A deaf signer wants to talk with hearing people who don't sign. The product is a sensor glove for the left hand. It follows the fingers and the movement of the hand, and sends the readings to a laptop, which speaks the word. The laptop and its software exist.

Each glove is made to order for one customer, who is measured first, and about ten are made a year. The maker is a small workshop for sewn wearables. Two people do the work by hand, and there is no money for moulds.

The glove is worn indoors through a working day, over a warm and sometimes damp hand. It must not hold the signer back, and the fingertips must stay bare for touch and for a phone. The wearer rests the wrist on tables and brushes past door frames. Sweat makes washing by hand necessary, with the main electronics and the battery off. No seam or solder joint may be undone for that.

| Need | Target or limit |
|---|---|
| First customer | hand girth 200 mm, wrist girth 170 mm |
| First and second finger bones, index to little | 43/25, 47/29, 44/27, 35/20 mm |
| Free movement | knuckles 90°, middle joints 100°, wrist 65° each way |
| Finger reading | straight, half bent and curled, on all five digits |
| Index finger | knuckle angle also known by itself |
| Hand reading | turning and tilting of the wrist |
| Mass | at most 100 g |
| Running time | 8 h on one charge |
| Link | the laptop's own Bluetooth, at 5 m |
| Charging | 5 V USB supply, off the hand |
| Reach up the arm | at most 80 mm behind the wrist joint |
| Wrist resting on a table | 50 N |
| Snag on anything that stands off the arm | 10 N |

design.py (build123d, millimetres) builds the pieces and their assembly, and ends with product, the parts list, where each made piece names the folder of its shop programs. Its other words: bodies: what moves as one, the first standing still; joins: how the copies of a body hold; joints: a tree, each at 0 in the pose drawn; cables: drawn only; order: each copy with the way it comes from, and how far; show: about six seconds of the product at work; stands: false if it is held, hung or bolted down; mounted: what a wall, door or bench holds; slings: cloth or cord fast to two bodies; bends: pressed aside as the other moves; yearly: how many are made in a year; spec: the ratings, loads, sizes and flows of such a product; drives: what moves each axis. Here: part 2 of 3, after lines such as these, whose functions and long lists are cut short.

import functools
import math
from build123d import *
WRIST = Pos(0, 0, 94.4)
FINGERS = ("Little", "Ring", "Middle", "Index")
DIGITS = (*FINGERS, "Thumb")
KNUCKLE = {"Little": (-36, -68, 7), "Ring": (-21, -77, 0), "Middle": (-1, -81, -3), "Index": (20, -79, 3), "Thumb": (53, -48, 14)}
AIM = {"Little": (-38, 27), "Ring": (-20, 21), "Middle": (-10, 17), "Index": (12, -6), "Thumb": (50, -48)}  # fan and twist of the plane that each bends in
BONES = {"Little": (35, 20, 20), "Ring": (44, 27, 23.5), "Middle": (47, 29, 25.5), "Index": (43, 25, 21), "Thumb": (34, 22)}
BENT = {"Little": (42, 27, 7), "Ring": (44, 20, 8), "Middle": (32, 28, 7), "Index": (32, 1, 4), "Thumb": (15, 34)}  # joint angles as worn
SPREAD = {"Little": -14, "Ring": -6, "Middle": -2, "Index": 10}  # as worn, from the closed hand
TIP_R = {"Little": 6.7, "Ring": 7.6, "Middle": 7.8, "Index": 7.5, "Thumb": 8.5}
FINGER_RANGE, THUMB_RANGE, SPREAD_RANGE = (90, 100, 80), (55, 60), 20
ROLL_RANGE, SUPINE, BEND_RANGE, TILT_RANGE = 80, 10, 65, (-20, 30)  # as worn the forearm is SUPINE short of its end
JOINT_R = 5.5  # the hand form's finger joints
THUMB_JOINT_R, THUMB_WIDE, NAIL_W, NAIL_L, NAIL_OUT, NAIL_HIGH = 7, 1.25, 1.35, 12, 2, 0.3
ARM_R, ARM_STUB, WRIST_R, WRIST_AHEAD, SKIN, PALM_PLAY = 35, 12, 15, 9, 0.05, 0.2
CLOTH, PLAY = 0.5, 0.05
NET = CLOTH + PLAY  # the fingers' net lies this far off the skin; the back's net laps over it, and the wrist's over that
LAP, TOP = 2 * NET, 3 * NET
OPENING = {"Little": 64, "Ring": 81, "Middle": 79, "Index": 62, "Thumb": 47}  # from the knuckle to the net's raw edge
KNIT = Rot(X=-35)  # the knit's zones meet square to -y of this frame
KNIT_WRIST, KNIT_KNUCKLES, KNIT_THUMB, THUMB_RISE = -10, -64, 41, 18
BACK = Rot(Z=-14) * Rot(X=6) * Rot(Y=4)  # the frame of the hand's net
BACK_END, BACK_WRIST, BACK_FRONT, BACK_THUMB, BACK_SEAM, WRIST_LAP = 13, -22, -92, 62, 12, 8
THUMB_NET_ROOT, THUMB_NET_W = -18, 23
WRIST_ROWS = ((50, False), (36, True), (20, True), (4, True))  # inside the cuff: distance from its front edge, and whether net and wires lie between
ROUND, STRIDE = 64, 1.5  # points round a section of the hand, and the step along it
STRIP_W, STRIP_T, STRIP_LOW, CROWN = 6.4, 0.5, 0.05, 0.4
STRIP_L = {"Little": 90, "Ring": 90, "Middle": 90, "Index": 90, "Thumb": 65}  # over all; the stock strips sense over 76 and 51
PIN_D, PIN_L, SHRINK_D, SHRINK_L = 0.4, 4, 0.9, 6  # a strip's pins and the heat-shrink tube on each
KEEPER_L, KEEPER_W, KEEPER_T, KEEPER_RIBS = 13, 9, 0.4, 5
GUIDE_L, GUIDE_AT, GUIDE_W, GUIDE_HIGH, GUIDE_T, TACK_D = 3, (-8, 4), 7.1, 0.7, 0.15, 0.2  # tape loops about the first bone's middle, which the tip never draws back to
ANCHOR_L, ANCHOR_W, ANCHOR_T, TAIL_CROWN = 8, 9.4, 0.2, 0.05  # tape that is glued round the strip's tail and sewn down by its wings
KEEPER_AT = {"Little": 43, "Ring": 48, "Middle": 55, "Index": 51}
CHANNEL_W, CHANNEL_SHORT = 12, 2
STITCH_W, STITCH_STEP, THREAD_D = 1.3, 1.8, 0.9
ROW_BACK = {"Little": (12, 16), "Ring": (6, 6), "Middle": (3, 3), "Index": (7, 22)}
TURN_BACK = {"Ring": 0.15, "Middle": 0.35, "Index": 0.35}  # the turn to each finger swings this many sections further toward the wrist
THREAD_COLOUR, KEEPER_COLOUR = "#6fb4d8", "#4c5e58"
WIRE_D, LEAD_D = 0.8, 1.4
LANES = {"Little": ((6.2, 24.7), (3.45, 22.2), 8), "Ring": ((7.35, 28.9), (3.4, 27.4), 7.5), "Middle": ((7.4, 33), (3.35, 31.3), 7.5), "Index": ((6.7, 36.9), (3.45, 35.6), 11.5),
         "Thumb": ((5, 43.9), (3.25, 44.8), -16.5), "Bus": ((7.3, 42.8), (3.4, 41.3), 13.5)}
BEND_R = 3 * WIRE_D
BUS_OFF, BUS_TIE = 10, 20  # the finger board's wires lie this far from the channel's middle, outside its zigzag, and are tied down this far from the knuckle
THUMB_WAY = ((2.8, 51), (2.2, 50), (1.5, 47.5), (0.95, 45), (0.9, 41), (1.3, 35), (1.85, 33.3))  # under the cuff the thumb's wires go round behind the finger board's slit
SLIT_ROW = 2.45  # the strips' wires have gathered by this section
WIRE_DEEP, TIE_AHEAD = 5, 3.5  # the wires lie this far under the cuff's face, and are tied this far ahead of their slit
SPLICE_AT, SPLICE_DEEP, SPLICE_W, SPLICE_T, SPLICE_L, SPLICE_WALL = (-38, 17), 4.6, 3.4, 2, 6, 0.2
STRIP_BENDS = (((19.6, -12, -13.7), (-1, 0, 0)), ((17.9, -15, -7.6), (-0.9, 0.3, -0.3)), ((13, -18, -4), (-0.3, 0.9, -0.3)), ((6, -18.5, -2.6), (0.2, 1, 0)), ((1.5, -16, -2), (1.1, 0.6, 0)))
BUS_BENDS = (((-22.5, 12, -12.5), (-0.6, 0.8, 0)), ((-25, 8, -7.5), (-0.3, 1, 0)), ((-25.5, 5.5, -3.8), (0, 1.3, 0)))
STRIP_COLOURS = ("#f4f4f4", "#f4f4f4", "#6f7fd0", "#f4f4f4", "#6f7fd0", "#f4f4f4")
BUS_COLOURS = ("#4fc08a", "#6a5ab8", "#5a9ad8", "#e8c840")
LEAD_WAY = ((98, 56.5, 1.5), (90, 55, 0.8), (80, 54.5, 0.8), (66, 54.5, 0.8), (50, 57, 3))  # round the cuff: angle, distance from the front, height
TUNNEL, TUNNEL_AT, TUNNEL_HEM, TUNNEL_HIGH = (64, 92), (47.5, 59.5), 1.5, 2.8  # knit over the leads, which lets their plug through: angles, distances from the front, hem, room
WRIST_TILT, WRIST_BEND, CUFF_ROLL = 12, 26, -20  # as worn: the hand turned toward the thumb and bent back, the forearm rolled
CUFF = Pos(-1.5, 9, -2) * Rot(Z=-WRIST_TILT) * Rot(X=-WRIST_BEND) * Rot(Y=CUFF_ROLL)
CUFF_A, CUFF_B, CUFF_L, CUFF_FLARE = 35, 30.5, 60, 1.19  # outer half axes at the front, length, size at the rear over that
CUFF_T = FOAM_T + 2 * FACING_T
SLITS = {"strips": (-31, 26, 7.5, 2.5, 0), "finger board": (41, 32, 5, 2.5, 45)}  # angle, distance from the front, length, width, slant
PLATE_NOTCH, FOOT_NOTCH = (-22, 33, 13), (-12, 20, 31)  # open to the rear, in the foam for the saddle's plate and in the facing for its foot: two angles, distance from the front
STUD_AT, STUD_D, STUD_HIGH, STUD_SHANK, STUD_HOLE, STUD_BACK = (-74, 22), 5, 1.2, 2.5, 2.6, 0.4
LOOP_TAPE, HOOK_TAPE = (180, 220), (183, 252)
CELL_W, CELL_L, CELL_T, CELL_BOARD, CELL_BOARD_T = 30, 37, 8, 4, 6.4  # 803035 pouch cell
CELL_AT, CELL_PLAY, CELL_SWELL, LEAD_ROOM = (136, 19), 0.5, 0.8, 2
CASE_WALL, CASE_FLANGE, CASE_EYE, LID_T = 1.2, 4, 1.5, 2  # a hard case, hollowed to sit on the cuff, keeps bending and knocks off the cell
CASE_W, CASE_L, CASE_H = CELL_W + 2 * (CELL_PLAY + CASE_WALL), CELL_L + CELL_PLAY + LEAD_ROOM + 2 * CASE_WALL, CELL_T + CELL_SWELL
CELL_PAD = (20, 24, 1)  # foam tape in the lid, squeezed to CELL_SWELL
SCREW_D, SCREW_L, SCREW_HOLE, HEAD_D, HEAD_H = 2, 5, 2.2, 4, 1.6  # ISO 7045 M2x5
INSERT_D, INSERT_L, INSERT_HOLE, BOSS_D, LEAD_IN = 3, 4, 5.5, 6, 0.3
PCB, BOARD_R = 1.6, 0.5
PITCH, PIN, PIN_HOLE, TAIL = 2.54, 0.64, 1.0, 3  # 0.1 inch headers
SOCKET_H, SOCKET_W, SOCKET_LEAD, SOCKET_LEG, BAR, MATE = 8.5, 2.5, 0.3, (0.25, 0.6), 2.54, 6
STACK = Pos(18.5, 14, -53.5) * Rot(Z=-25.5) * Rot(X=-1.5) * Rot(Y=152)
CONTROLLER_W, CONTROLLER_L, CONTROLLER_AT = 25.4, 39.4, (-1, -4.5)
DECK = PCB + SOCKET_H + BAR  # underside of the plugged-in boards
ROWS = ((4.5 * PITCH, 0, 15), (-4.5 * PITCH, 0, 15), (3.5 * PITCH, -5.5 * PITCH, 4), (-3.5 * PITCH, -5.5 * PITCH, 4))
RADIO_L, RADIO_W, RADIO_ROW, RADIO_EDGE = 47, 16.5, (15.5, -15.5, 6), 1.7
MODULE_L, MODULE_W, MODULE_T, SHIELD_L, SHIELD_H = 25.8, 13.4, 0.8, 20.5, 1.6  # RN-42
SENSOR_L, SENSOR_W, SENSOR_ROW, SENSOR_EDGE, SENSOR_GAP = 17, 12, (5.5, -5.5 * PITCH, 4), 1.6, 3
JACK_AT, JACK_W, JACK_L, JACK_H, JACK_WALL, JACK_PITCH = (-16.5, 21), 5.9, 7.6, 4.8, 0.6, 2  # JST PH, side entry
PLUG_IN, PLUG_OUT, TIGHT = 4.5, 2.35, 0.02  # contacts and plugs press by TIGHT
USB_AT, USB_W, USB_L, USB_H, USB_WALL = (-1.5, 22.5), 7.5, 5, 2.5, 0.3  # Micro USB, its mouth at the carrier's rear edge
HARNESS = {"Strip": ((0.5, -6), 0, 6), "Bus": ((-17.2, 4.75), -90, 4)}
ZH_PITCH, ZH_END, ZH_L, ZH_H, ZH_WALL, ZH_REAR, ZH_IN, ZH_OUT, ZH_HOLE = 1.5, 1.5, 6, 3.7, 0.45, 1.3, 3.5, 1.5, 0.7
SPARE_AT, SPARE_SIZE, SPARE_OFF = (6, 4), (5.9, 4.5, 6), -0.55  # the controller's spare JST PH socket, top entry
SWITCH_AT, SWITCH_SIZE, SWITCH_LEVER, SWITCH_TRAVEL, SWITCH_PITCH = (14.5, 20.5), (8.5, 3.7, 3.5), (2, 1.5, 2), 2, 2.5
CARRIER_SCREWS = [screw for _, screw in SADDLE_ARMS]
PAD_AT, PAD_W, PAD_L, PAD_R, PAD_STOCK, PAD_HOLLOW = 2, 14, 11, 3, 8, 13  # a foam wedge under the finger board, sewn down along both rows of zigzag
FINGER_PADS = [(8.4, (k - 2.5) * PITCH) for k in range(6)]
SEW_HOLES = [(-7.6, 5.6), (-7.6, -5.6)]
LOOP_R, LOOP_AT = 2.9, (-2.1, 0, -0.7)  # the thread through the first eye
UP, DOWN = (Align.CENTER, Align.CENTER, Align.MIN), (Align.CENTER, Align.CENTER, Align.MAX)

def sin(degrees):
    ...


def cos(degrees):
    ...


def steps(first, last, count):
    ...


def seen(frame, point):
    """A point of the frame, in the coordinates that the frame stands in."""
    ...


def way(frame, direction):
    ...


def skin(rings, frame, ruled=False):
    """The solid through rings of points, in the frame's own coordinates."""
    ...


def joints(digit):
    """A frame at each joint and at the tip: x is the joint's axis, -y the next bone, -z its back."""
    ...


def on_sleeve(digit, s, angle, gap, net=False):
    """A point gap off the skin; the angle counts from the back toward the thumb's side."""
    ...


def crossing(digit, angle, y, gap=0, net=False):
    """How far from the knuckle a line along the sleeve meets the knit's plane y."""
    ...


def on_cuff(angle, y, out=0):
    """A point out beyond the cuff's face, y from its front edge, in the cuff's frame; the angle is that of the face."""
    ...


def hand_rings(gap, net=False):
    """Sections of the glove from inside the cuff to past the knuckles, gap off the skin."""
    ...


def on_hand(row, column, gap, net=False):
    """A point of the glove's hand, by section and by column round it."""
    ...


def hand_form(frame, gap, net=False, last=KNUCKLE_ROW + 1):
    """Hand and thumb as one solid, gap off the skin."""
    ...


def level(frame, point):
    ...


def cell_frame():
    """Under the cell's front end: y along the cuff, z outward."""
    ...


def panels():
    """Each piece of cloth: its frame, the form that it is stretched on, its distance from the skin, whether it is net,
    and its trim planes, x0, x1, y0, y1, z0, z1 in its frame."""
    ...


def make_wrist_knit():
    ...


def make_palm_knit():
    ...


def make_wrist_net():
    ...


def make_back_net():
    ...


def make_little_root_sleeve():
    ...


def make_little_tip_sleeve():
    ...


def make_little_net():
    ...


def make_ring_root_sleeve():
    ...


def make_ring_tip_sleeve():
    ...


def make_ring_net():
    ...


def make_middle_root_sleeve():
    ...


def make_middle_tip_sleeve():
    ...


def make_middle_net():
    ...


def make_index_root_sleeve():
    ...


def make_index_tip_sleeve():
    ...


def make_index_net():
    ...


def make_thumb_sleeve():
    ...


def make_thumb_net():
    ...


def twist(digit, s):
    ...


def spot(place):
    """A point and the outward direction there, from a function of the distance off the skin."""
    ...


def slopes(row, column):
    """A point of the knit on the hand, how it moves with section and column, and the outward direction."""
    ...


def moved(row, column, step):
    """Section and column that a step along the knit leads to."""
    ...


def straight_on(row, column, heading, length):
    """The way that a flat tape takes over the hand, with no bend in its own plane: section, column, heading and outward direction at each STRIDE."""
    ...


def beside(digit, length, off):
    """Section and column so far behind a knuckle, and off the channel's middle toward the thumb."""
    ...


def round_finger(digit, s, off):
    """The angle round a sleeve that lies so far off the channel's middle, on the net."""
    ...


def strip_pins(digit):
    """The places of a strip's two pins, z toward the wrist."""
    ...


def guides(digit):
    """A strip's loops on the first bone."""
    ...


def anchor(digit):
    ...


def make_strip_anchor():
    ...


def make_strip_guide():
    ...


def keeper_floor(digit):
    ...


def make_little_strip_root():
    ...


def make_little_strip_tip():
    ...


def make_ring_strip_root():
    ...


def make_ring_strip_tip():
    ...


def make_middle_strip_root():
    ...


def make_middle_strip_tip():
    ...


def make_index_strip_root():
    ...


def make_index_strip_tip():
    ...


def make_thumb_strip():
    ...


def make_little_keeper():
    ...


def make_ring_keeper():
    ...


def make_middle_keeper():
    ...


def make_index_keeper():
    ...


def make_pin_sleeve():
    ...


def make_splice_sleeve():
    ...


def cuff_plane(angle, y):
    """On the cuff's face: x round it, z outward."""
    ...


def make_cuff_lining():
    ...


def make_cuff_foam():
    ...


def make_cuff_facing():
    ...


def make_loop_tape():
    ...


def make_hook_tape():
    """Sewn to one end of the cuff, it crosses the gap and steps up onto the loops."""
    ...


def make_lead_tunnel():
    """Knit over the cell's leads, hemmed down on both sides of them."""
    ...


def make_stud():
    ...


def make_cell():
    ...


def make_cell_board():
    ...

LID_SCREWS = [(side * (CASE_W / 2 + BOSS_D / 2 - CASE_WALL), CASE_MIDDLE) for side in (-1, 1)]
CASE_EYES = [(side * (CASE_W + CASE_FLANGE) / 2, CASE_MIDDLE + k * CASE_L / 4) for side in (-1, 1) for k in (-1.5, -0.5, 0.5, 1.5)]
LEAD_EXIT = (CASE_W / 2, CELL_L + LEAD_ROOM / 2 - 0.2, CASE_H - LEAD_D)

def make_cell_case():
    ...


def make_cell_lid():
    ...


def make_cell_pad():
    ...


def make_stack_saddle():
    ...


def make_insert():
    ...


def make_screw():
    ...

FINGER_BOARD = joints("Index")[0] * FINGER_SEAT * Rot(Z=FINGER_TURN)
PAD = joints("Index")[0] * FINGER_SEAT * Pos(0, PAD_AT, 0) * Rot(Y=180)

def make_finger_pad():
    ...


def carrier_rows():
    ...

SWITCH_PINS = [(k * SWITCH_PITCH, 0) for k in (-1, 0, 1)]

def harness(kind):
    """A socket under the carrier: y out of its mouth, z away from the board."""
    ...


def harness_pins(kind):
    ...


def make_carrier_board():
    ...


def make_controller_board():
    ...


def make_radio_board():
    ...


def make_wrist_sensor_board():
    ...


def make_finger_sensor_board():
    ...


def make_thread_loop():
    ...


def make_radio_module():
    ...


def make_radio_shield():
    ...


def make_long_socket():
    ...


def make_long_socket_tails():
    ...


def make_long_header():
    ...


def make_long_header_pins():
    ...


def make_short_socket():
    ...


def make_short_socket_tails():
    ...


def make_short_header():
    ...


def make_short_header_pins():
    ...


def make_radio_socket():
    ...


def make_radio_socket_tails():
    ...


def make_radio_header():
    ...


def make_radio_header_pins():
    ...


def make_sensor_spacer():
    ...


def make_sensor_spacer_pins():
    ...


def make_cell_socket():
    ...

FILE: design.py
def make_charge_socket():
    with BuildPart() as jack:
        Box(USB_W, USB_L, USB_H, align=UP)
        with Locations((0, USB_L / 2, USB_H / 2)):
            Box(USB_W - 2 * USB_WALL, 2 * (USB_L - 1), USB_H - 2 * USB_WALL, mode=Mode.SUBTRACT)
        with Locations((0, 0, USB_H / 2)):
            Box(USB_W / 2, USB_L - 1, 2 * USB_WALL)  # the tongue
    return jack.part


def make_cell_plug():
    with BuildPart() as plug:
        with Locations((0, (JACK_L + PLUG_OUT - PLUG_IN) / 2, JACK_H / 2)):
            Box(JACK_W - 2 * JACK_WALL + TIGHT, PLUG_IN + PLUG_OUT, JACK_H - 2 * JACK_WALL)
        with Locations((0, JACK_L / 2 + PLUG_OUT - 0.5, JACK_H / 2)):
            Box(JACK_W - 0.1, 1, JACK_H - 0.3)  # the grip
    return plug.part


def harness_socket(kind):
    pins = harness_pins(kind)
    width = 2 * (pins[0][0] + ZH_END)
    with BuildPart() as jack:
        Box(width, ZH_L, ZH_H, align=UP)
        with Locations((0, ZH_L / 2, ZH_H / 2)):
            Box(width - 2 * ZH_WALL, 2 * ZH_IN, ZH_H - 2 * ZH_WALL, mode=Mode.SUBTRACT)
            Box(ZH_PITCH, 2 * ZH_IN, ZH_H, align=UP, mode=Mode.SUBTRACT)  # the key's slot
        with Locations(*pins):
            Cylinder(ZH_HOLE / 2 - 0.1, TAIL, align=DOWN)
    return jack.part


def harness_plug(kind):
    width = 2 * (harness_pins(kind)[0][0] + ZH_END)
    with BuildPart() as plug:
        with Locations((0, (ZH_L + ZH_OUT - ZH_IN) / 2, ZH_H / 2)):
            Box(width - 2 * ZH_WALL + TIGHT, ZH_IN + ZH_OUT, ZH_H - 2 * ZH_WALL)
            Box(ZH_PITCH - 0.2, ZH_IN + ZH_OUT, (ZH_H - 0.3) / 2, align=UP)  # the key
        with Locations((0, ZH_L / 2 + ZH_OUT - 0.5, ZH_H / 2)):
            Box(width, 1, ZH_H - 0.3)  # the grip
    return plug.part


def make_strip_socket():
    return harness_socket("Strip")


def make_strip_plug():
    return harness_plug("Strip")


def make_bus_socket():
    return harness_socket("Bus")


def make_bus_plug():
    return harness_plug("Bus")


def make_spare_socket():
    width, depth, high = SPARE_SIZE
    with BuildPart() as jack:
        with Locations((0, SPARE_OFF, 0)):
            Box(width, depth, high, align=UP)
        with Locations((0, SPARE_OFF, high)):
            Box(width - 2 * JACK_WALL, depth - 2 * JACK_WALL, PLUG_IN, align=DOWN, mode=Mode.SUBTRACT)
        with Locations((0, SPARE_OFF - depth / 2, high)):
            Box(JACK_PITCH, depth, PLUG_IN, align=DOWN, mode=Mode.SUBTRACT)  # the key's slot
        with Locations(*[(side * JACK_PITCH / 2, 0, -TAIL) for side in (-1, 1)]):
            Box(0.5, 0.5, TAIL + high - 1, align=UP)
    return jack.part


def make_switch_body():
    with BuildPart() as body:
        Box(*SWITCH_SIZE, align=UP)
        with Locations((0, 0, SWITCH_SIZE[2])):
            Box(SWITCH_LEVER[0] + SWITCH_TRAVEL, SWITCH_LEVER[1] + 0.1, 2, mode=Mode.SUBTRACT)
        with Locations(*SWITCH_PINS):
            Box(0.6, 0.4, TAIL, align=DOWN)
    return body.part


def make_switch_lever():
    with BuildPart() as lever:
        with Locations((-SWITCH_TRAVEL / 2, 0, SWITCH_SIZE[2] - 1)):
            Box(*SWITCH_LEVER[:2], SWITCH_LEVER[2] + 1, align=UP)
    return lever.part


# ---- The wearer's hand, a prop. It is jointed where a hand is, and slim at the joints that the glove hides
WRIST_AT = seen(CUFF, (0, -WRIST_AHEAD, 0))


def make_upper_forearm():
    with BuildPart() as arm:
        with BuildSketch(Plane.XZ.offset(-CUFF_L - ARM_STUB)):
            Circle(ARM_R)
        extrude(amount=-ARM_STUB)
    return arm.part


def make_forearm():
    turn = [CUFF_ROLL - 180 + 360 * k / ROUND for k in range(ROUND)]
    circle = lambda r, y: [seen(CUFF, (r * sin(angle), y, -r * cos(angle))) for angle in turn]
    rear = [seen(CUFF, on_cuff(angle, CUFF_L, -CUFF_T - 0.3)) for angle in turn]
    arm = skin([circle(ARM_R, CUFF_L + ARM_STUB), rear, *hand_rings(-PALM_PLAY)[:2], circle(WRIST_R, CUFF_L / 4), circle(WRIST_R - 1, 2 - WRIST_AHEAD)], CUFF, ruled=True)
    with BuildPart() as forearm:
        add(arm)
        with Locations((0, -WRIST_AHEAD, 0)):
            Sphere(WRIST_R, rotation=(90, 0, 0), mode=Mode.SUBTRACT)
    return forearm.part


def make_wrist():
    with BuildPart() as ball:
        Sphere(WRIST_R)
    return ball.part


def make_hand():
    palm = KNIT * hand_form(KNIT, -PALM_PLAY)
    ball = skin([[on_sleeve("Thumb", s, angle, gap) for angle in range(-180, 180, 15)] for s, gap in ((-30, -3), (-14, -3), (-5, -9))], Location(), ruled=True)
    with BuildPart() as hand:
        add(palm)
        with Locations(KNIT * Pos(KNIT_THUMB, KNIT_WRIST, 0)):
            Box(2 * KNIT_THUMB + 20, KNIT_WRIST - KNIT_KNUCKLES, 180, align=(Align.MAX, Align.MAX, Align.CENTER), mode=Mode.INTERSECT)
        add(ball)
        for at, r in ((WRIST_AT, WRIST_R), (KNUCKLE["Thumb"], THUMB_JOINT_R), *((KNUCKLE[digit], JOINT_R) for digit in FINGERS)):
            with Locations(at):
                Sphere(r, rotation=(55, 0, 0), mode=Mode.SUBTRACT)
    return hand.part


def make_knuckle():
    with BuildPart() as ball:
        Sphere(JOINT_R)
    return ball.part


def bone(digit, k):
    """Bone k of a digit along -y: it fills its sleeve between the joints, and ends in a ball or a cup at each."""
    frame, start, length, thumb = joints(digit)[k], sum(BONES[digit][:k]), BONES[digit][k], digit == "Thumb"
    root = THUMB_JOINT_R if thumb else JOINT_R
    end = TIP_R[digit] if k else root
    circle = lambda r, y: [seen(frame, (r * sin(angle), y, -r * cos(angle))) for angle in range(-180, 180, 15)]
    full = [[on_sleeve(digit, start + s, angle, -SKIN) for angle in range(-180, 180, 15)] for s in (0.35 * length, 0.6 * length)]
    shaft = skin([circle(root - 0.5, 0), *full, circle(end - 0.2, -length)], frame, ruled=True)
    with BuildPart() as phalanx:
        add(shaft)
        Sphere(root, rotation=(90, 0, 0), mode=Mode.ADD if thumb else Mode.SUBTRACT)
        with Locations((0, -length, 0)):
            Sphere(end, rotation=(90, 0, 0), mode=Mode.SUBTRACT if thumb or k else Mode.ADD)
    return phalanx.part


def fingertip(digit):
    """The last bone along -y, turned from its outline, with the nail."""
    length, tip = BONES[digit][-1], TIP_R[digit]
    root = THUMB_JOINT_R if digit == "Thumb" else tip
    with BuildPart() as end:
        with BuildSketch():
            with BuildLine():
                ThreePointArc((0, root), (root * sin(45), root * cos(45)), (root, 0))
                Line((root, 0), (tip, tip - length))
                ThreePointArc((tip, tip - length), (tip * sin(45), tip * (1 - cos(45)) - length), (0, -length))
                Line((0, -length), (0, root))
            make_face()
        revolve(axis=Axis.Y)
        with BuildSketch(Plane.XZ.offset(length - tip + NAIL_OUT)):
            Circle(tip + NAIL_HIGH)
        nail = extrude(amount=-NAIL_L, mode=Mode.PRIVATE)
        with BuildSketch():
            with Locations((0, tip - length - NAIL_OUT + NAIL_L / 2)):
                RectangleRounded(NAIL_W * tip, NAIL_L - 0.2, NAIL_W * tip / 2.5)
        add(nail & extrude(amount=-2 * tip, mode=Mode.PRIVATE))
        if digit == "Thumb":
            scale(by=(THUMB_WIDE, 1, 1), about=(0, 0, 0))
    return end.part


def make_little_first_bone():
    return bone("Little", 0)


def make_little_second_bone():
    return bone("Little", 1)


def make_little_end():
    return fingertip("Little")


def make_ring_first_bone():
    return bone("Ring", 0)


def make_ring_second_bone():
    return bone("Ring", 1)


def make_ring_end():
    return fingertip("Ring")


def make_middle_first_bone():
    return bone("Middle", 0)


def make_middle_second_bone():
    return bone("Middle", 1)


def make_middle_end():
    return fingertip("Middle")


def make_index_first_bone():
    return bone("Index", 0)


def make_index_second_bone():
    return bone("Index", 1)


def make_index_end():
    return fingertip("Index")


def make_thumb_first_bone():
    return bone("Thumb", 0)


def make_thumb_end():
    return fingertip("Thumb")


# ---- Places in the assembly
CONTROLLER = STACK * Pos(*CONTROLLER_AT, DECK)
RADIO = STACK * Pos(RADIO_ROW[0] + RADIO_L / 2 - RADIO_EDGE, RADIO_ROW[1], DECK + PCB) * Rot(Y=180)
MODULE = RADIO * Pos((MODULE_L - RADIO_L) / 2, 0, PCB)
SPACER = CONTROLLER * Pos(*SENSOR_ROW[:2], PCB)
SENSOR = SPACER * Pos(SENSOR_L / 2 - SENSOR_EDGE, 0, SENSOR_GAP)
THREAD_LOOP = FINGER_BOARD * Pos(*SEW_HOLES[0], 0) * Pos(LOOP_AT)
SPLICE = CUFF * cuff_plane(*SPLICE_AT).location * Pos(0, 0, -SPLICE_DEEP)  # y toward the fingers, z outward
LID = cell_frame() * Pos(0, 0, CASE_H)
INSERTS = [*((STACK * Pos(at), PCB) for at in CARRIER_SCREWS), *((LID * Pos(at), LID_T) for at in LID_SCREWS)]  # each with the thickness that its screw clamps
JACK, SWITCH = STACK * Pos(*JACK_AT, PCB), STACK * Pos(*SWITCH_AT, PCB)


def sockets(count):
    return [STACK * Pos(x, y, PCB) for x, y, pins in carrier_rows() if pins == count]


def headers(count):
    return [place * Pos(0, 0, SOCKET_H + BAR) * Rot(Y=180) for place in sockets(count)]


def worn(name):
    return WRIST * panels()[name][0]


if __name__ == "__main__":
    pin_sleeve, strip_guide, strip_anchor, knuckle, insert, screw = make_pin_sleeve(), make_strip_guide(), make_strip_anchor(), make_knuckle(), make_insert(), make_screw()
    long_socket, long_socket_tails, long_header, long_header_pins = make_long_socket(), make_long_socket_tails(), make_long_header(), make_long_header_pins()
    short_socket, short_socket_tails, short_header, short_header_pins = make_short_socket(), make_short_socket_tails(), make_short_header(), make_short_header_pins()
    assembly = Compound(children=[
        worn("Wrist knit") * make_wrist_knit(),  # Wrist knit-1
        worn("Palm knit") * make_palm_knit(),  # Palm knit-1
        worn("Wrist net") * make_wrist_net(),  # Wrist net-1
        worn("Back net") * make_back_net(),  # Back net-1
        worn("Little root sleeve") * make_little_root_sleeve(),  # Little root sleeve-1
        worn("Little tip sleeve") * make_little_tip_sleeve(),  # Little tip sleeve-1
        worn("Little net") * make_little_net(),  # Little net-1
        worn("Ring root sleeve") * make_ring_root_sleeve(),  # Ring root sleeve-1
        worn("Ring tip sleeve") * make_ring_tip_sleeve(),  # Ring tip sleeve-1
        worn("Ring net") * make_ring_net(),  # Ring net-1
        worn("Middle root sleeve") * make_middle_root_sleeve(),  # Middle root sleeve-1
        worn("Middle tip sleeve") * make_middle_tip_sleeve(),  # Middle tip sleeve-1
        worn("Middle net") * make_middle_net(),  # Middle net-1
        worn("Index root sleeve") * make_index_root_sleeve(),  # Index root sleeve-1
        worn("Index tip sleeve") * make_index_tip_sleeve(),  # Index tip sleeve-1
        worn("Index net") * make_index_net(),  # Index net-1
        worn("Thumb sleeve") * make_thumb_sleeve(),  # Thumb sleeve-1
        worn("Thumb net") * make_thumb_net(),  # Thumb net-1
        WRIST * make_little_strip_root(),  # Little strip root-1
        WRIST * make_little_strip_tip(),  # Little strip tip-1
        WRIST * make_ring_strip_root(),  # Ring strip root-1
        WRIST * make_ring_strip_tip(),  # Ring strip tip-1
        WRIST * make_middle_strip_root(),  # Middle strip root-1
        WRIST * make_middle_strip_tip(),  # Middle strip tip-1
        WRIST * make_index_strip_root(),  # Index strip root-1
        WRIST * make_index_strip_tip(),  # Index strip tip-1
        WRIST * make_thumb_strip(),  # Thumb strip-1
        WRIST * make_little_keeper(),  # Little keeper-1
        WRIST * make_ring_keeper(),  # Ring keeper-1
        WRIST * make_middle_keeper(),  # Middle keeper-1
        WRIST * make_index_keeper(),  # Index keeper-1
        *[WRIST * place * pin_sleeve for digit in DIGITS for place in strip_pins(digit)],  # Pin sleeve
        *[WRIST * place * strip_guide for digit in DIGITS for place in guides(digit)],  # Strip guide
        *[WRIST * anchor(digit) * strip_anchor for digit in DIGITS],  # Strip anchor
        WRIST * SPLICE * make_splice_sleeve(),  # Splice sleeve-1
        WRIST * CUFF * make_cuff_lining(),  # Cuff lining-1
        WRIST * CUFF * make_cuff_foam(),  # Cuff foam-1
        WRIST * CUFF * make_cuff_facing(),  # Cuff facing-1
        WRIST * CUFF * make_loop_tape(),  # Loop tape-1
        WRIST * CUFF * make_hook_tape(),  # Hook tape-1
        WRIST * CUFF * make_lead_tunnel(),  # Lead tunnel-1
        WRIST * CUFF * cuff_plane(*STUD_AT).location * make_stud(),  # Stud-1
        WRIST * cell_frame() * make_cell(),  # Cell-1
        WRIST * cell_frame() * make_cell_board(),  # Cell board-1
        WRIST * cell_frame() * make_cell_case(),  # Cell case-1
        WRIST * LID * make_cell_lid(),  # Cell lid-1
        WRIST * LID * Pos(0, (CELL_L - CELL_BOARD) / 2, 0) * make_cell_pad(),  # Cell pad-1
        WRIST * STACK * make_stack_saddle(),  # Stack saddle-1
        *[WRIST * place * insert for place, _ in INSERTS],  # Insert
        *[WRIST * place * Pos(0, 0, clamped) * screw for place, clamped in INSERTS],  # Screw
        WRIST * STACK * make_carrier_board(),  # Carrier board-1
        WRIST * CONTROLLER * make_controller_board(),  # Controller board-1
        WRIST * RADIO * make_radio_board(),  # Radio board-1
        WRIST * MODULE * make_radio_module(),  # Radio module-1
        WRIST * MODULE * make_radio_shield(),  # Radio shield-1
        WRIST * SENSOR * make_wrist_sensor_board(),  # Wrist sensor board-1
        WRIST * SPACER * make_sensor_spacer(),  # Sensor spacer-1
        WRIST * SPACER * make_sensor_spacer_pins(),  # Sensor spacer pins-1
        WRIST * FINGER_BOARD * make_finger_sensor_board(),  # Finger sensor board-1
        WRIST * PAD * make_finger_pad(),  # Finger pad-1
        WRIST * THREAD_LOOP * make_thread_loop(),  # Thread loop-1
        WRIST * JACK * make_cell_socket(),  # Cell socket-1
        WRIST * JACK * make_cell_plug(),  # Cell plug-1
        WRIST * STACK * Pos(*USB_AT, PCB) * make_charge_socket(),  # Charge socket-1
        WRIST * STACK * harness("Strip") * make_strip_socket(),  # Strip socket-1
        WRIST * STACK * harness("Strip") * make_strip_plug(),  # Strip plug-1
        WRIST * STACK * harness("Bus") * make_bus_socket(),  # Bus socket-1
        WRIST * STACK * harness("Bus") * make_bus_plug(),  # Bus plug-1
        WRIST * CONTROLLER * Pos(*SPARE_AT, PCB) * make_spare_socket(),  # Spare socket-1
        WRIST * SWITCH * make_switch_body(),  # Switch body-1
        WRIST * SWITCH * make_switch_lever(),  # Switch lever-1
        *[WRIST * place * long_socket for place in sockets(ROWS[0][2])],  # Long socket
        *[WRIST * place * long_socket_tails for place in sockets(ROWS[0][2])],  # Long socket tails
        *[WRIST * place * long_header for place in headers(ROWS[0][2])],  # Long header
        *[WRIST * place * long_header_pins for place in headers(ROWS[0][2])],  # Long header pins
        *[WRIST * place * short_socket for place in sockets(ROWS[2][2])],  # Short socket
        *[WRIST * place * short_socket_tails for place in sockets(ROWS[2][2])],  # Short socket tails
        *[WRIST * place * short_header for place in headers(ROWS[2][2])],  # Short header
        *[WRIST * place * short_header_pins for place in headers(ROWS[2][2])],  # Short header pins
        WRIST * sockets(RADIO_ROW[2])[0] * make_radio_socket(),  # Radio socket-1
        WRIST * sockets(RADIO_ROW[2])[0] * make_radio_socket_tails(),  # Radio socket tails-1
        WRIST * headers(RADIO_ROW[2])[0] * make_radio_header(),  # Radio header-1
        WRIST * headers(RADIO_ROW[2])[0] * make_radio_header_pins(),  # Radio header pins-1
        WRIST * CUFF * make_upper_forearm(),  # Upper forearm-1
        WRIST * CUFF * make_forearm(),  # Forearm-1
        WRIST * Pos(WRIST_AT) * make_wrist(),  # Wrist-1
        WRIST * make_hand(),  # Hand-1
        *[WRIST * Pos(KNUCKLE[digit]) * knuckle for digit in FINGERS],  # Knuckle
        WRIST * joints("Little")[0] * make_little_first_bone(),  # Little first bone-1
        WRIST * joints("Little")[1] * make_little_second_bone(),  # Little second bone-1
        WRIST * joints("Little")[2] * make_little_end(),  # Little end-1
        WRIST * joints("Ring")[0] * make_ring_first_bone(),  # Ring first bone-1
        WRIST * joints("Ring")[1] * make_ring_second_bone(),  # Ring second bone-1
        WRIST * joints("Ring")[2] * make_ring_end(),  # Ring end-1
        WRIST * joints("Middle")[0] * make_middle_first_bone(),  # Middle first bone-1
        WRIST * joints("Middle")[1] * make_middle_second_bone(),  # Middle second bone-1
        WRIST * joints("Middle")[2] * make_middle_end(),  # Middle end-1
        WRIST * joints("Index")[0] * make_index_first_bone(),  # Index first bone-1
        WRIST * joints("Index")[1] * make_index_second_bone(),  # Index second bone-1
        WRIST * joints("Index")[2] * make_index_end(),  # Index end-1
        WRIST * joints("Thumb")[0] * make_thumb_first_bone(),  # Thumb first bone-1
        WRIST * joints("Thumb")[1] * make_thumb_end(),  # Thumb end-1
    ])


# ---- Wires and thread
def world(point):
    return [round(v, 2) for v in seen(WRIST, point)]


def cable(diameter, colour, route):
    return {"d": diameter, "finish": f"{colour} plastic", "through": [[body, world(point)] for body, point in route]}


def carrier_of(digit, s):
    """The body that a place on a sleeve moves with."""
    return "hand" if s < 3 else f"{digit.lower()} first" if s < BONES[digit][0] or digit == "Thumb" else f"{digit.lower()} second"


def under_back_net(point):
    p = level(BACK, point)
    return p.Y > BACK_FRONT - THREAD_D and p.X < BACK_THUMB + THREAD_D and p.Z < BACK_SEAM + THREAD_D


def stitch_line(digit, first):
    """Up one side of a channel, across its tip and down the other: body, point, outward direction."""
    last, half = OPENING[digit] - CHANNEL_SHORT, CHANNEL_W / 2
    up = [(s, -half) for s in steps(first, last, 40)]
    line = []
    for s, off in up + [(last, off) for off in steps(-half, half, 6)[1:-1]] + [(s, -off) for s, off in up[::-1]]:
        point, out = spot(lambda out: on_sleeve(digit, s, round_finger(digit, s, off), NET + CLOTH + out, True))
        line.append((carrier_of(digit, s), point + out * NET * under_back_net(point), out))
    return line


def row_behind(digit, side):
    """Sections and columns of a row of zigzag behind the knuckle, on the little finger's side (0) or the thumb's (1)."""
    return [beside(digit, length, (side - 0.5) * (CHANNEL_W + STITCH_W)) for length in steps(STRIDE, ROW_BACK[digit][side], 4)]


def turn_line(places):
    """On the net, from each section and column straight to the next."""
    fine = [(a + (c - a) * t, b + (d - b) * t) for (a, b), (c, d) in zip(places, places[1:]) for t in steps(0, 1, 5)[:-1] if (a, b) != (c, d)]
    return [("hand", on_hand(*place, LAP + CLOTH, True), slopes(*place)[3]) for place in fine]


def zigzag(line):
    route, due, side = [], 0, 1
    for (body, a, out), (_, b, _) in zip(line, line[1:]):
        run = (b - a).length
        while due < run:
            route.append((body, a + (b - a) * (due / run) + (b - a).cross(out).normalized() * (side * STITCH_W / 2) + out * (THREAD_D / 2)))
            due, side = due + STITCH_STEP, -side
        due -= run
    return route


def stitching():
    fingers, before = [], []
    for digit in FINGERS:
        rising = row_behind(digit, 0)[::-1]
        turn = [(a + (c - a) * t - TURN_BACK[digit] * sin(180 * t), b + (d - b) * t) for (a, b), (c, d) in zip(before[-1:], rising) for t in steps(0, 1, 6)[1:-1]]
        fingers += turn_line(before + turn + rising) + stitch_line(digit, crossing(digit, 0, KNIT_KNUCKLES) + 1)
        before = row_behind(digit, 1)
    fingers += turn_line(before)
    x, y = SEW_HOLES[0]
    tack = [("index first", seen(FINGER_BOARD, p)) for dx, dy in ((-1, 0.1), (-0.7, 0.7), (0.1, 1), (0.7, 0.9))
            for p in ((x, y, -0.3), (x + 0.4 * dx, y + 0.4 * dy, PCB + 0.5), (x + 2.8 * dx, y + 2.8 * dy, PCB + 0.3), (x + 3 * dx, y + 3 * dy, -0.5))]
    return [cable(THREAD_D, THREAD_COLOUR, route) for route in (zigzag(fingers), zigzag(stitch_line("Thumb", THUMB_NET_ROOT + 6)), tack)]


def over_eye(eye, up):
    """A point so far over the face of the cell case's flange, in line with one of its eyes."""
    face = [level(cell_frame(), seen(CUFF, on_cuff(CELL_AT[0] + turn, CELL_AT[1] + eye[1], CASE_WALL))) for turn in range(-45, 45)]
    return seen(cell_frame(), (*eye, min(face, key=lambda p: abs(p.X - eye[0])).Z + up))


def tacks():
    """The thread that sews on each loop, anchor and keeper, the finger pad, the splice's sleeve and the cell's case, and that ties the wires down by the finger board, in their waves and at each slit."""
    routes = [[(f"{digit.lower()} first", seen(place, (x, GUIDE_HIGH + GUIDE_T / 2 - CROWN * (2 * x / STRIP_W) ** 2, 0))) for x in steps(-STRIP_W / 2, STRIP_W / 2, 4)] for digit in DIGITS for place in guides(digit)]
    wing, end = (STRIP_W + ANCHOR_W) / 4, ANCHOR_L / 2
    for digit in DIGITS:  # along both wings, and over the pins' sleeves, hard against the film's end
        corners = ((-wing, 0.2, -end), (-wing, 0.2, 0), (-wing, 0.2, end), (-PITCH / 2, SHRINK_D, end + TACK_D), (PITCH / 2, SHRINK_D, end + TACK_D), (wing, 0.2, end), (wing, 0.2, 0), (wing, 0.2, -end))
        routes.append([("hand", seen(anchor(digit), p)) for p in corners])
    routes += [[(f"{digit.lower()} second", on_sleeve(digit, at - KEEPER_L / 2 + 1, twist(digit, at) + angle, keeper_floor(digit) + KEEPER_T / 2, True)) for angle in (-16, -8, 0, 8, 16)] for digit, at in KEEPER_AT.items()]
    routes += [[("index first", seen(PAD, (side * CHANNEL_W / 2, y, TACK_D))) for y in steps(-PAD_L / 3, PAD_L / 3, 2)] for side in (-1, 1)]
    routes.append([("index first", on_sleeve("Index", BUS_TIE, round_finger("Index", BUS_TIE, BUS_OFF + off), NET + CLOTH, True)) for off in steps(-2.5 * WIRE_D, 2.5 * WIRE_D, 4)])
    for name, (_, _, width) in LANES.items():  # a catch stitch holds the middle of each wave to the knit, so that the waves open and close with it
        routes.append([under_net(*moved(row, column, out.cross(heading) * (-width / 2)), 0.8) for row, column, heading, out in lane(name)[0][:-2:2]])
    routes += [[("forearm", over_eye(eye, up)) for eye, up in ((a, -CASE_WALL), (a, 0.7), (b, 0.7), (b, -CASE_WALL))] for a, b in zip(CASE_EYES[::2], CASE_EYES[1::2])]
    for angle, y, length, _, slant in SLITS.values():
        slit = CUFF * cuff_plane(angle, y).location * Rot(Z=slant)
        top, under = TACK_D - CUFF_T, -WIRE_DEEP - (WIRE_D + TACK_D) / 2
        routes.append([("forearm", seen(slit, (share * length, TIE_AHEAD, z))) for share, z in ((-0.5, top), (-0.4, under), (0.4, under), (0.5, top))])
    routes.append([("forearm", seen(SPLICE, (u * (SPLICE_W + TACK_D) / 2, 0, v * (SPLICE_T + TACK_D) / 2))) for u, v in ((-1, -1), (-1, 0.3), (-0.5, 1), (0.5, 1), (1, 0.3), (1, -1))])
    return [cable(TACK_D, KEEPER_COLOUR, route) for route in routes]


def on_lining(angle, y):
    """Section and column under a place of the cuff."""
    (first, _), (second, _) = WRIST_ROWS[1:3]
    return 1 + (y - first) / (second - first), (angle - CUFF_ROLL + 180) * ROUND / 360


def under_net(row, column, high=0.4):
    """A point of a wire between knit and net, with the body that it moves with."""
    floor, roof = on_hand(row, column, CLOTH), on_hand(row, column, LAP, True)
    return "hand" if row > len(WRIST_ROWS) else "forearm", floor + (roof - floor) * high


@functools.cache
def lane(name):
    start, end, _ = LANES[name]
    chord = on_hand(*end, CLOTH) - on_hand(*start, CLOTH)
    return straight_on(*start, chord, chord.length + STRIDE), chord.length


def waves(name, wires, aside):
    """The slack waves of one of so many wires, which lies so far toward the thumb from their middle."""
    (line, length), width = lane(name), LANES[name][2]
    count = int(length / (2 * BEND_R + (wires - 1) * WIRE_D))
    r, flat = length / (2 * count), []
    for k in range(count):
        side, first, last = math.copysign(1, width) * (1 if k % 2 else -1), -width * (k % 2), -width * (1 - k % 2)
        flat += [(2 * r * k + (r - side * aside) * sin(a), first + side * r - side * (r - side * aside) * cos(a)) for a in (0, 30, 60, 90)]
        flat += [(2 * r * (k + 1) - (r + side * aside) * cos(a), last - side * r + side * (r + side * aside) * sin(a)) for a in (0, 30, 60, 90)[:4 if k == count - 1 else 3]]
    places = []
    for s, across in flat:
        row, column, heading, out = line[round(s / STRIDE)]
        places.append(moved(row, column, heading * (s - STRIDE * round(s / STRIDE)) + out.cross(heading) * across))
    return places


def into_plug(slit_name, kind, k, bends):
    """Wire k from under the cuff in an arc up through its slit, and by the bends into its plug."""
    angle, y, _, _, slant = SLITS[slit_name]
    slit, (x, _) = CUFF * cuff_plane(angle, y).location * Rot(Z=slant), harness_pins(kind)[k]
    across = (k - (HARNESS[kind][2] - 1) / 2) * (WIRE_D + 0.1)
    rise = [(BEND_R * (1 - sin(a)), BEND_R * (1 - cos(a)) - WIRE_DEEP) for a in (0, 30, 60, 90)]
    points = [seen(slit, (across, *p)) for p in ((TIE_AHEAD + WIRE_D, -WIRE_DEEP), *rise, (0, 1))]
    points += [seen(STACK, Vector(middle) + Vector(spread) * across) for middle, spread in bends]
    points += [seen(STACK * harness(kind), (x, ZH_L / 2 + ZH_OUT + out, ZH_H / 2)) for out in (1.5, -0.5)]
    return [("forearm", p) for p in points]


def strip_wires():
    """Each strip's signal wire runs to the plug. Its common wire crosses over these to the splice, from which the first goes on to the plug."""
    out, row_l, column_w = [], WRIST_ROWS[1][0] - WRIST_ROWS[2][0], 2 * math.pi * CUFF_A / ROUND
    for k, digit in enumerate(DIGITS):
        for side, pin in zip((-1, 1), strip_pins(digit)):
            n = k + 1 if side > 0 else 0
            places = waves(digit, 2, side * WIRE_D / 2)
            across = (n - len(DIGITS) / 2) * (WIRE_D + 0.1) if n else (k - 2) * WIRE_D / 2
            (row, column), end = places[-1], on_lining(*(SLITS["strips"][:2] if n else SPLICE_AT))[1] + across / column_w
            if digit == "Thumb":  # these come from behind, and turn back to join the others
                places += [(row - side * 0.02, column + side * 0.1) for row, column in THUMB_WAY]
                half = (places[-1][1] - end) / 2
                gather = [(SLIT_ROW + half * sin(a) * column_w / row_l, end + half * (1 + cos(a))) for a in range(0, 181, 30)]
            else:
                gather = [(row + (SLIT_ROW - row) * t, column + (end - column) * t * t * (3 - 2 * t)) for t in steps(0, 1, 5)[1:]]
            route = [("hand", seen(pin, (0, 0, z))) for z in (PIN_L, SHRINK_L)] + [under_net(*place) for place in places]
            route += [under_net(*place) if n else under_net(*place, 0.9) for place in gather]
            if not n:
                route += [("forearm", seen(SPLICE, p)) for p in ((across, SPLICE_L / 2, 0), (0, 0, 0))]
            if n or not k:
                route += into_plug("strips", "Strip", n, STRIP_BENDS)
            out.append(cable(WIRE_D, STRIP_COLOURS[n], route))
    return out

def bus_wires():
    out = []
    for k, (pad, colour) in enumerate(zip(FINGER_PADS, BUS_COLOURS)):
        aside = (k - 1.5) * WIRE_D
        at = lambda s, gap, net=False: (carrier_of("Index", s), on_sleeve("Index", s, round_finger("Index", s, BUS_OFF + aside), gap, net))
        route = [("index first", seen(FINGER_BOARD, (*pad, z))) for z in (PCB / 2, -1)]
        route += [at(BUS_TIE + 3 + k * PITCH / 2, NET + CLOTH + WIRE_D / 2, True)]  # then through a mesh of the net
        route += [at(s, CLOTH + WIRE_D / 2 + PLAY) for s in steps(BUS_TIE, 2, 4)]
        places = [beside("Index", length, BUS_OFF + aside) for length in steps(4, ROW_BACK["Index"][1], 3)] + waves("Bus", 4, aside)
        (row, column), (slit_row, end) = places[-1], on_lining(*SLITS["finger board"][:2])
        places += [(row + (slit_row + 0.5 - row) * t, column + (end - 1.5 + aside / 3 - column) * t * t * (3 - 2 * t)) for t in steps(0, 1, 4)[1:]]
        out.append(cable(WIRE_D, colour, route + [under_net(*place) for place in places] + into_plug("finger board", "Bus", k, BUS_BENDS)))
    return out


def cell_leads():
    out = []
    for side, colour in ((1, "#b02a24"), (-1, "#3a1a18")):
        x, y, z = LEAD_EXIT
        z += side * LEAD_D / 2
        route = [seen(cell_frame(), p) for p in ((-4 * side, CELL_L - 0.5, CELL_T / 2), (6 - 4 * side, y, (CELL_T / 2 + z) / 2), (x - 3, y, z), (x + 1, y, z), (x + 5 + side, y + 0.5, z - 5))]
        route += [seen(CUFF, on_cuff(angle, y + side * LEAD_D / 2, LEAD_D / 2 + out)) for angle, y, out in LEAD_WAY]
        route += [seen(JACK, (side * JACK_PITCH / 2 + x, JACK_L / 2 + PLUG_OUT + y, z)) for x, y, z in ((-2, 6, -2), (0, 3, JACK_H / 2), (0, -0.5, JACK_H / 2))]
        out.append(cable(LEAD_D, colour, [("forearm", p) for p in route]))
    return out


# ---- The product
def hinge(name, on, moves, at, axis, low, high):
    return {"name": name, "type": "hinge", "on": on, "moves": moves, "at": world(at), "axis": [round(v, 4) for v in axis], "range": [low, high],
            "holds_by": [bodies[on][0], bodies[moves][0]]}


def copies(*names):
    return [f"{name}-1" for name in names]


def toward(frame, direction):
    return [round(v, 3) for v in way(frame, direction)]


def sign(*curled):
    """Joint values for a hand with these digits curled and the others straight."""
    shape = lambda digit: (THUMB_CURLED if digit == "Thumb" else CURLED) if digit in curled else STRAIGHT
    return {f"{digit.lower()} {joint}": angle - worn_at for digit in DIGITS for joint, angle, worn_at in zip(JOINT_NAMES[len(BONES[digit])], shape(digit), BENT[digit])}


def spread(share):
    """Joint values for fingers that are closed (0) or fanned as drawn (1)."""
    return {f"{digit.lower()} spread": round((share - 1) * SPREAD[digit]) for digit in FINGERS}


STRAIGHT, CURLED, THUMB_CURLED = (14, 10, 6), (66, 66, 18), (38, 42)
JOINT_NAMES = {3: ("knuckle", "middle joint", "end joint"), 2: ("knuckle", "end joint")}
RED, BLACK, TEAL, SKIN_COLOUR = "#d8222c fabric", "#2e2225 fabric", "#3c9ea6 fabric", "#e3a58c plastic"
HAND_FORM = "posable silicone hand on torque hinges, left, size 9, standing for the wearer's"
pieces, joins, slings, bends, order, fingers_on = {}, [], [], [], [], []
bodies = {"upper forearm": copies("Upper forearm"), "forearm": copies("Forearm"), "wrist": copies("Wrist"), "hand": copies("Hand")}
axes = [hinge("forearm roll", "upper forearm", "forearm", WRIST_AT, way(CUFF, (0, 1, 0)), SUPINE - 2 * ROLL_RANGE, SUPINE),
        hinge("wrist bend", "forearm", "wrist", WRIST_AT, way(Rot(Z=-WRIST_TILT), (-1, 0, 0)), WRIST_BEND - BEND_RANGE, WRIST_BEND + BEND_RANGE),
        hinge("wrist tilt", "wrist", "hand", WRIST_AT, (0, 0, -1), WRIST_TILT + TILT_RANGE[0], WRIST_TILT + TILT_RANGE[1])]
props = ["Upper forearm", "Forearm", "Wrist", "Hand", "Knuckle"]


def made(name, material, finish, **more):
    pieces[name] = {"folder": name.lower().replace(" ", "_"), "material": material, "finish": finish, **more}


def bought(name, what, material, finish, grams, **more):
    pieces[name] = {"bought": what, "material": material, "finish": finish, "grams": grams, **more}


KNIT_GLOVE = "seamless knit glove, stretch nylon, red, size 8, long wrist, its fingertips cut off and hemmed"
for name, (_, _, _, net, _) in panels().items():
    if net:
        made(name, "fabric", BLACK)
    else:
        pieces[name] = {"bought": KNIT_GLOVE, "material": "fabric", "finish": RED}
# A strip is fast only at its anchor. Its tip, which slides back 25 to 35 mm from a flat hand to a fist, is drawn as staying put in the channel
bodies["wrist"] += copies("Wrist knit", "Wrist net")
bodies["hand"] += copies("Palm knit", "Back net")
slings += [[copy, "forearm", "hand"] for copy in copies("Wrist knit", "Wrist net")]

for n, digit in enumerate(DIGITS):
    low, thumb, net = digit.lower(), digit == "Thumb", f"{digit} net"
    links = ("first", "end") if thumb else ("first", "second", "end")
    chain = ["hand" if thumb else f"{low} knuckle", *(f"{low} {link}" for link in links)]
    if not thumb:
        bodies[chain[0]] = [f"Knuckle-{n + 1}"]
        axes.append(hinge(f"{low} spread", "hand", chain[0], KNUCKLE[digit], way(Rot(Z=AIM[digit][0]) * Rot(Y=AIM[digit][1]), (0, 0, 1)), -SPREAD_RANGE - SPREAD[digit], SPREAD_RANGE - SPREAD[digit]))
        aside = "Index" if digit == "Middle" else digit  # at the end of its spread a finger passes its neighbour, so one of the two is straightened first
        axes[-1]["after"] = {f"{aside.lower()} knuckle": STRAIGHT[2] - BENT[aside][0]}
    for k, (link, joint, most) in enumerate(zip(links, JOINT_NAMES[len(links)], THUMB_RANGE if thumb else FINGER_RANGE)):
        props.append(f"{digit} {link}" + " bone" * (link != "end"))
        bodies[chain[k + 1]] = copies(props[-1])
        axes.append(hinge(f"{low} {joint}", chain[k], chain[k + 1], joints(digit)[k].position, way(joints(digit)[k], (-1, 0, 0)), -BENT[digit][k], most - BENT[digit][k]))
    strip = f"flex sensor {STRIP_L[digit]} mm over all, 25 kOhm flat, 100 kOhm bent, carbon on polyester film"
    zones = (("Thumb sleeve", "Thumb strip"),) if thumb else [(f"{digit} {zone} sleeve", f"{digit} strip {zone}") for zone in ("root", "tip")]
    bodies[chain[-1]] += copies(net)
    bends += [] if thumb else [[f"{net}-1", bodies[chain[0]][0]], copies(zones[0][0], f"{digit} second bone")]  # the net gives over the knuckle, and the knit creases inside the middle joint
    for k, (sleeve, film) in enumerate(zones):
        bought(film, strip, "PET", "#c9b98c plastic", 0.2, flexible=True)
        bodies[chain[-1] if k or thumb else chain[1]] += copies(sleeve)
        bodies[chain[-1] if k or thumb else chain[0]] += copies(film)
        slings += [[copy, chain[1] if k else "hand", chain[k + 1]] for copy in copies(sleeve, film, net)]
        joins.append([*copies(net, sleeve), "sew"])
        fingers_on.append({"put": copies(sleeve), "from": toward(panels()[sleeve][0], (1, -1, 0) if thumb else (0, -1, 0)), "travel": 30})
    root, tape = f"{zones[0][1]}-1", f"Strip anchor-{n + 1}"
    joins += [[tape, root, "glue"], [tape, "Palm knit-1", "sew"]]
    joins += [[*copies(net, "Back net"), "sew"]] * thumb
    pins = [f"Pin sleeve-{2 * n + side}" for side in (1, 2)]
    joins += [[pin, root, "crimp"] for pin in pins]  # shrunk on by heat, over the soldered wire
    bodies["hand"] += [tape, *pins]
    loops = [f"Strip guide-{sum(len(guides(other)) for other in DIGITS[:n]) + k + 1}" for k in range(len(guides(digit)))]
    for loop, (_, film) in zip(loops, zones):
        bodies[chain[1]].append(loop)
        joins += [[loop, f"{zones[0][0]}-1", "sew"], [loop, f"{film}-1", "linked"]]  # the strip slides in the loop
    back = toward(panels()[net][0], (0, 0, 1))
    order += [{"group": f"{low} strip", "steps": [{"put": copies(*(film for _, film in zones))}, {"put": pins, "from": toward(strip_pins(digit)[0], (0, 0, 1)), "travel": 10},
                                                  {"put": [tape], "in_place": "wound"}]},
              {"put": [f"@{low} strip"], "from": back, "travel": 30}, {"put": loops, "in_place": "wound"}, {"put": copies(net), "from": back, "travel": 30}]
    if not thumb:
        bought(f"{digit} keeper", f"ribbed elastic {KEEPER_W} mm, grey-green, cut to length", "fabric", f"{KEEPER_COLOUR} fabric", 0.02)
        joins.append([*copies(f"{digit} keeper", net), "sew"])
        bodies[chain[2]] += copies(f"{digit} keeper")
        order.insert(len(order) - (keeper_floor(digit) < NET), {"put": copies(f"{digit} keeper"), "from": back, "travel": 10})

for name in props:
    pieces[name] = {"bought": HAND_FORM, "material": "silicone", "finish": SKIN_COLOUR, "prop": True}
bought("Pin sleeve", "heat-shrink tube 1.2 mm, cut to 6", "rubber", "black plastic", 0.005)
bought("Splice sleeve", f"heat-shrink tube 3.2 mm, cut to {SPLICE_L}", "rubber", "black plastic", 0.015)
bought("Strip guide", "nylon tape 3 mm, wound once round the strip", "fabric", "black fabric", 0.004)
bought("Strip anchor", f"self-adhesive nylon tape {ANCHOR_L} mm, wound once round the strip", "fabric", "black fabric", 0.02)
bought("Thread loop", "polyester sewing thread, blue, wound through the board's eye, the net and the knit", "fabric", f"{THREAD_COLOUR} fabric", 0.005)
made("Cuff lining", "fabric", BLACK)
made("Cuff foam", "foam", "#2b2a30 rubber")
made("Cuff facing", "fabric", TEAL)
made("Lead tunnel", "fabric", BLACK)
made("Finger pad", "foam", "#2b2a30 rubber")
made("Stack saddle", "PA12", "#2f7f8a plastic")
made("Cell case", "PA12", "black plastic")
made("Cell lid", "PA12", "black plastic")
bought("Cell pad", f"self-adhesive foam pad {CELL_PAD[0]} x {CELL_PAD[1]} x {CELL_PAD[2]}", "foam", "#2b2a30 rubber", 0.05)
pieces["Insert"], pieces["Screw"] = {"bought": f"INSERT M{SCREW_D}x{INSERT_L}"}, {"bought": f"ISO7045 M{SCREW_D}x{SCREW_L}"}
bought("Loop tape", "loop tape 38 mm, sew-on, cut to length", "fabric", "black fabric", 0.3)
bought("Hook tape", "hook tape 38 mm, sew-on, cut to length", "fabric", "black fabric", 0.6)
bought("Stud", "cap rivet 5 mm, grips 3", "brass", "nickel", 0.2)  # post and cap go in from the two sides and are pressed together; drawn as one piece
CELL = "lithium pouch cell 803035, 3.7 V, 0.8 Ah, with protection board"
bought("Cell", CELL, "cell in aluminium foil", "aluminium", 15)
bought("Cell board", CELL, "polyimide tape over a board", "yellow", 0.9)
for name, colour in (("Carrier board", "#3a3634"), ("Controller board", "#3a3634"), ("Wrist sensor board", "#4a4640"), ("Radio board", "#c8323c"), ("Finger sensor board", "#e03228")):
    made(name, "FR4", f"{colour} plastic")
bought("Radio module", "Bluetooth module RN-42, 3.3 V, 30 mA, with antenna", "FR4", "#27404a plastic", 0.6)
bought("Radio shield", pieces["Radio module"]["bought"], "tin plate", "tin", 0.5)
for kind, count in (("Long", ROWS[0][2]), ("Short", ROWS[2][2]), ("Radio", RADIO_ROW[2])):
    female, male = f"socket strip, {count} ways at 2.54 mm, for 0.64 mm square pins, 3 A", f"pin header 1x{count}, 2.54 mm pitch, straight"
    bought(f"{kind} socket", female, "pbt, glass-filled", "black plastic", round(0.038 * count, 2))
    bought(f"{kind} socket tails", female, "phosphor bronze", "tin", round(0.006 * count, 3))
    bought(f"{kind} header", male, "pbt, glass-filled", "black plastic", round(0.02 * count, 2))
    bought(f"{kind} header pins", male, "brass", "tin", round(0.04 * count, 2))
    for n in range(1, len(sockets(count)) + 1):
        joins += [[f"{kind} socket tails-{n}", "Carrier board-1", "solder"], [f"{kind} header pins-{n}", "Radio board-1" if kind == "Radio" else "Controller board-1", "solder"],
                  [f"{kind} socket tails-{n}", f"{kind} socket-{n}", "press"], [f"{kind} header pins-{n}", f"{kind} socket-{n}", "press"]]
        bodies["forearm"] += [f"{kind} {part}-{n}" for part in ("socket", "socket tails", "header", "header pins")]
bought("Sensor spacer", "board stacker 1x4, 2.54 mm pitch, 3 mm bar", "pbt, glass-filled", "black plastic", 0.1)
bought("Sensor spacer pins", pieces["Sensor spacer"]["bought"], "brass", "tin", 0.15)
bought("Cell socket", "JST PH header S2B-PH-K, 2 pins, side entry", "PA6", "#f2ece2 plastic", 0.15)
bought("Spare socket", "JST PH header B2B-PH-K, 2 pins, top entry", "PA6", "#f2ece2 plastic", 0.13)
bought("Cell plug", "JST PH housing PHR-2 with crimp contacts, keyed", "PA6", "#f2ece2 plastic", 0.1)
bought("Charge socket", "Micro USB socket, type B, surface mount", "tin plate", "tin", 0.3)
for kind, (_, _, count) in HARNESS.items():
    bought(f"{kind} socket", f"JST ZH header S{count}B-ZR, {count} pins, side entry", "PA6", "#f2ece2 plastic", round(0.035 * count, 2))
    bought(f"{kind} plug", f"JST ZH housing ZHR-{count} with crimp contacts, keyed", "PA6", "#f2ece2 plastic", round(0.025 * count, 2))
    joins += [[*copies(f"{kind} socket", "Carrier board"), "solder"], [*copies(f"{kind} plug", f"{kind} socket"), "press"]]
    bodies["forearm"] += copies(f"{kind} socket", f"{kind} plug")
bought("Switch body", "slide switch SPDT, 8.5 x 3.7, 2 mm travel, lever 2, 0.5 A", "zinc steel", "zinc steel", 0.24)
bought("Switch lever", pieces["Switch body"]["bought"], "pom", "black plastic", 0.04)

inserts, screws = ([f"{name}-{n + 1}" for n in range(len(INSERTS))] for name in ("Insert", "Screw"))
SADDLE, CASE = slice(len(CARRIER_SCREWS)), slice(len(CARRIER_SCREWS), None)
bodies["forearm"] += copies("Cuff lining", "Cuff foam", "Cuff facing", "Loop tape", "Hook tape", "Stud", "Cell case", "Cell lid", "Cell pad", "Cell", "Cell board", "Stack saddle", "Carrier board",
                            "Controller board", "Radio board", "Radio module", "Radio shield", "Wrist sensor board", "Sensor spacer", "Sensor spacer pins", "Cell socket", "Cell plug", "Spare socket",
                            "Switch body", "Splice sleeve", "Lead tunnel", "Charge socket") + inserts + screws
bodies["index first"] += copies("Finger sensor board", "Finger pad", "Thread loop")
bodies["switch lever"] = copies("Switch lever")
axes.append({"name": "power switch", "type": "slide", "on": "forearm", "moves": "switch lever", "at": world(seen(SWITCH, (0, 0, SWITCH_SIZE[2]))), "axis": toward(SWITCH, (1, 0, 0)),
             "range": [0, SWITCH_TRAVEL], "holds_by": copies("Switch lever", "Switch body")})
joins += [[*copies(a, b), how] for a, b, how in (
    ("Back net", "Palm knit", "sew"), ("Wrist net", "Back net", "sew"), ("Wrist net", "Cuff lining", "sew"), ("Wrist knit", "Cuff lining", "sew"), ("Splice sleeve", "Wrist knit", "sew"),
    ("Cuff lining", "Cuff foam", "glue"), ("Cuff facing", "Cuff foam", "glue"), ("Stack saddle", "Cuff lining", "glue"), ("Stack saddle", "Cuff facing", "glue"),
    ("Finger pad", "Index net", "sew"), ("Finger pad", "Finger sensor board", "glue"), ("Thread loop", "Index net", "sew"), ("Thread loop", "Index root sleeve", "sew"), ("Thread loop", "Finger sensor board", "tie"),
    ("Loop tape", "Cuff facing", "sew"), ("Hook tape", "Cuff facing", "sew"), ("Cell case", "Cuff facing", "sew"), ("Lead tunnel", "Cuff facing", "sew"), ("Cell pad", "Cell lid", "glue"),
    ("Radio module", "Radio board", "solder"),
    ("Sensor spacer pins", "Controller board", "solder"), ("Sensor spacer pins", "Wrist sensor board", "solder"),
    ("Cell socket", "Carrier board", "solder"), ("Charge socket", "Carrier board", "solder"), ("Spare socket", "Controller board", "solder"), ("Switch body", "Carrier board", "solder"), ("Cell plug", "Cell socket", "press"))]
joins += [[insert, host, "press"] for share, host in ((SADDLE, "Stack saddle-1"), (CASE, "Cell case-1")) for insert in inserts[share]]  # set hot

OUT, IN, OFF_CELL = toward(STACK, (0, 0, 1)), toward(STACK, (0, 0, -1)), toward(cell_frame(), (0, 0, 1))
plugs = lambda kind, part, pins, count: [{"put": [f"{kind} {part}-{n}", f"{kind} {part} {pins}-{n}"], "from": OUT if part == "socket" else IN, "travel": 15} for n in range(1, count + 1)]
order = [
    {"put": [f"{name}-1" for name in props] + [f"Knuckle-{n}" for n in (2, 3, 4)]},
    # The knit glove is pulled on in one piece; its zones are listed one by one
    *[{"put": [knit], "from": [0, -1, 0], "travel": 200} for knit in copies("Wrist knit", "Palm knit")], *fingers_on, *order,
    {"put": copies("Splice sleeve"), "from": toward(SPLICE, (0, 0, 1)), "travel": 10},
    *[{"put": [net], "from": toward(BACK, (0, 0, -1)), "travel": 60} for net in copies("Back net", "Wrist net")],
    *[{"put": [part], "from": toward(FINGER_BOARD, (0, 0, 1)), "travel": 20} for part in copies("Finger pad", "Finger sensor board")],
    {"put": copies("Thread loop"), "in_place": "threaded"},
    # The cuff is laminated round the saddle's plate, and gets its stud, tapes, lead tunnel and case, on the bench before it is wrapped round the wrist
    *[{"put": [sheet], "in_place": "wound"} for sheet in copies("Cuff lining", "Cuff foam")],
    {"group": "saddle", "steps": [{"put": copies("Stack saddle")}, {"put": inserts[SADDLE], "from": OUT, "travel": 10}]},
    {"put": ["@saddle"], "from": toward(CUFF * cuff_plane(sum(PLATE_NOTCH[:2]) / 2, 0).location, (0, 0, 1)), "travel": 20},
    {"put": copies("Cuff facing"), "in_place": "wound"},
    {"put": copies("Stud"), "from": toward(CUFF * cuff_plane(*STUD_AT).location, (0, 0, 1)), "travel": 10},
    *[{"put": copies(tape), "from": toward(CUFF * cuff_plane(sum(ends) / 2, 0).location, (0, 0, 1)), "travel": 20} for tape, ends in (("Loop tape", LOOP_TAPE), ("Hook tape", HOOK_TAPE), ("Lead tunnel", TUNNEL))],
    {"group": "case", "steps": [{"put": copies("Cell case")}, {"put": inserts[CASE], "from": OFF_CELL, "travel": 10}]},
    {"group": "lid", "steps": [{"put": copies("Cell lid")}, {"put": copies("Cell pad"), "from": toward(cell_frame(), (0, 0, -1)), "travel": 10}]},
    *[{"put": put, "from": OFF_CELL, "travel": 20} for put in (["@case"], copies("Cell", "Cell board"), ["@lid"], screws[CASE])],
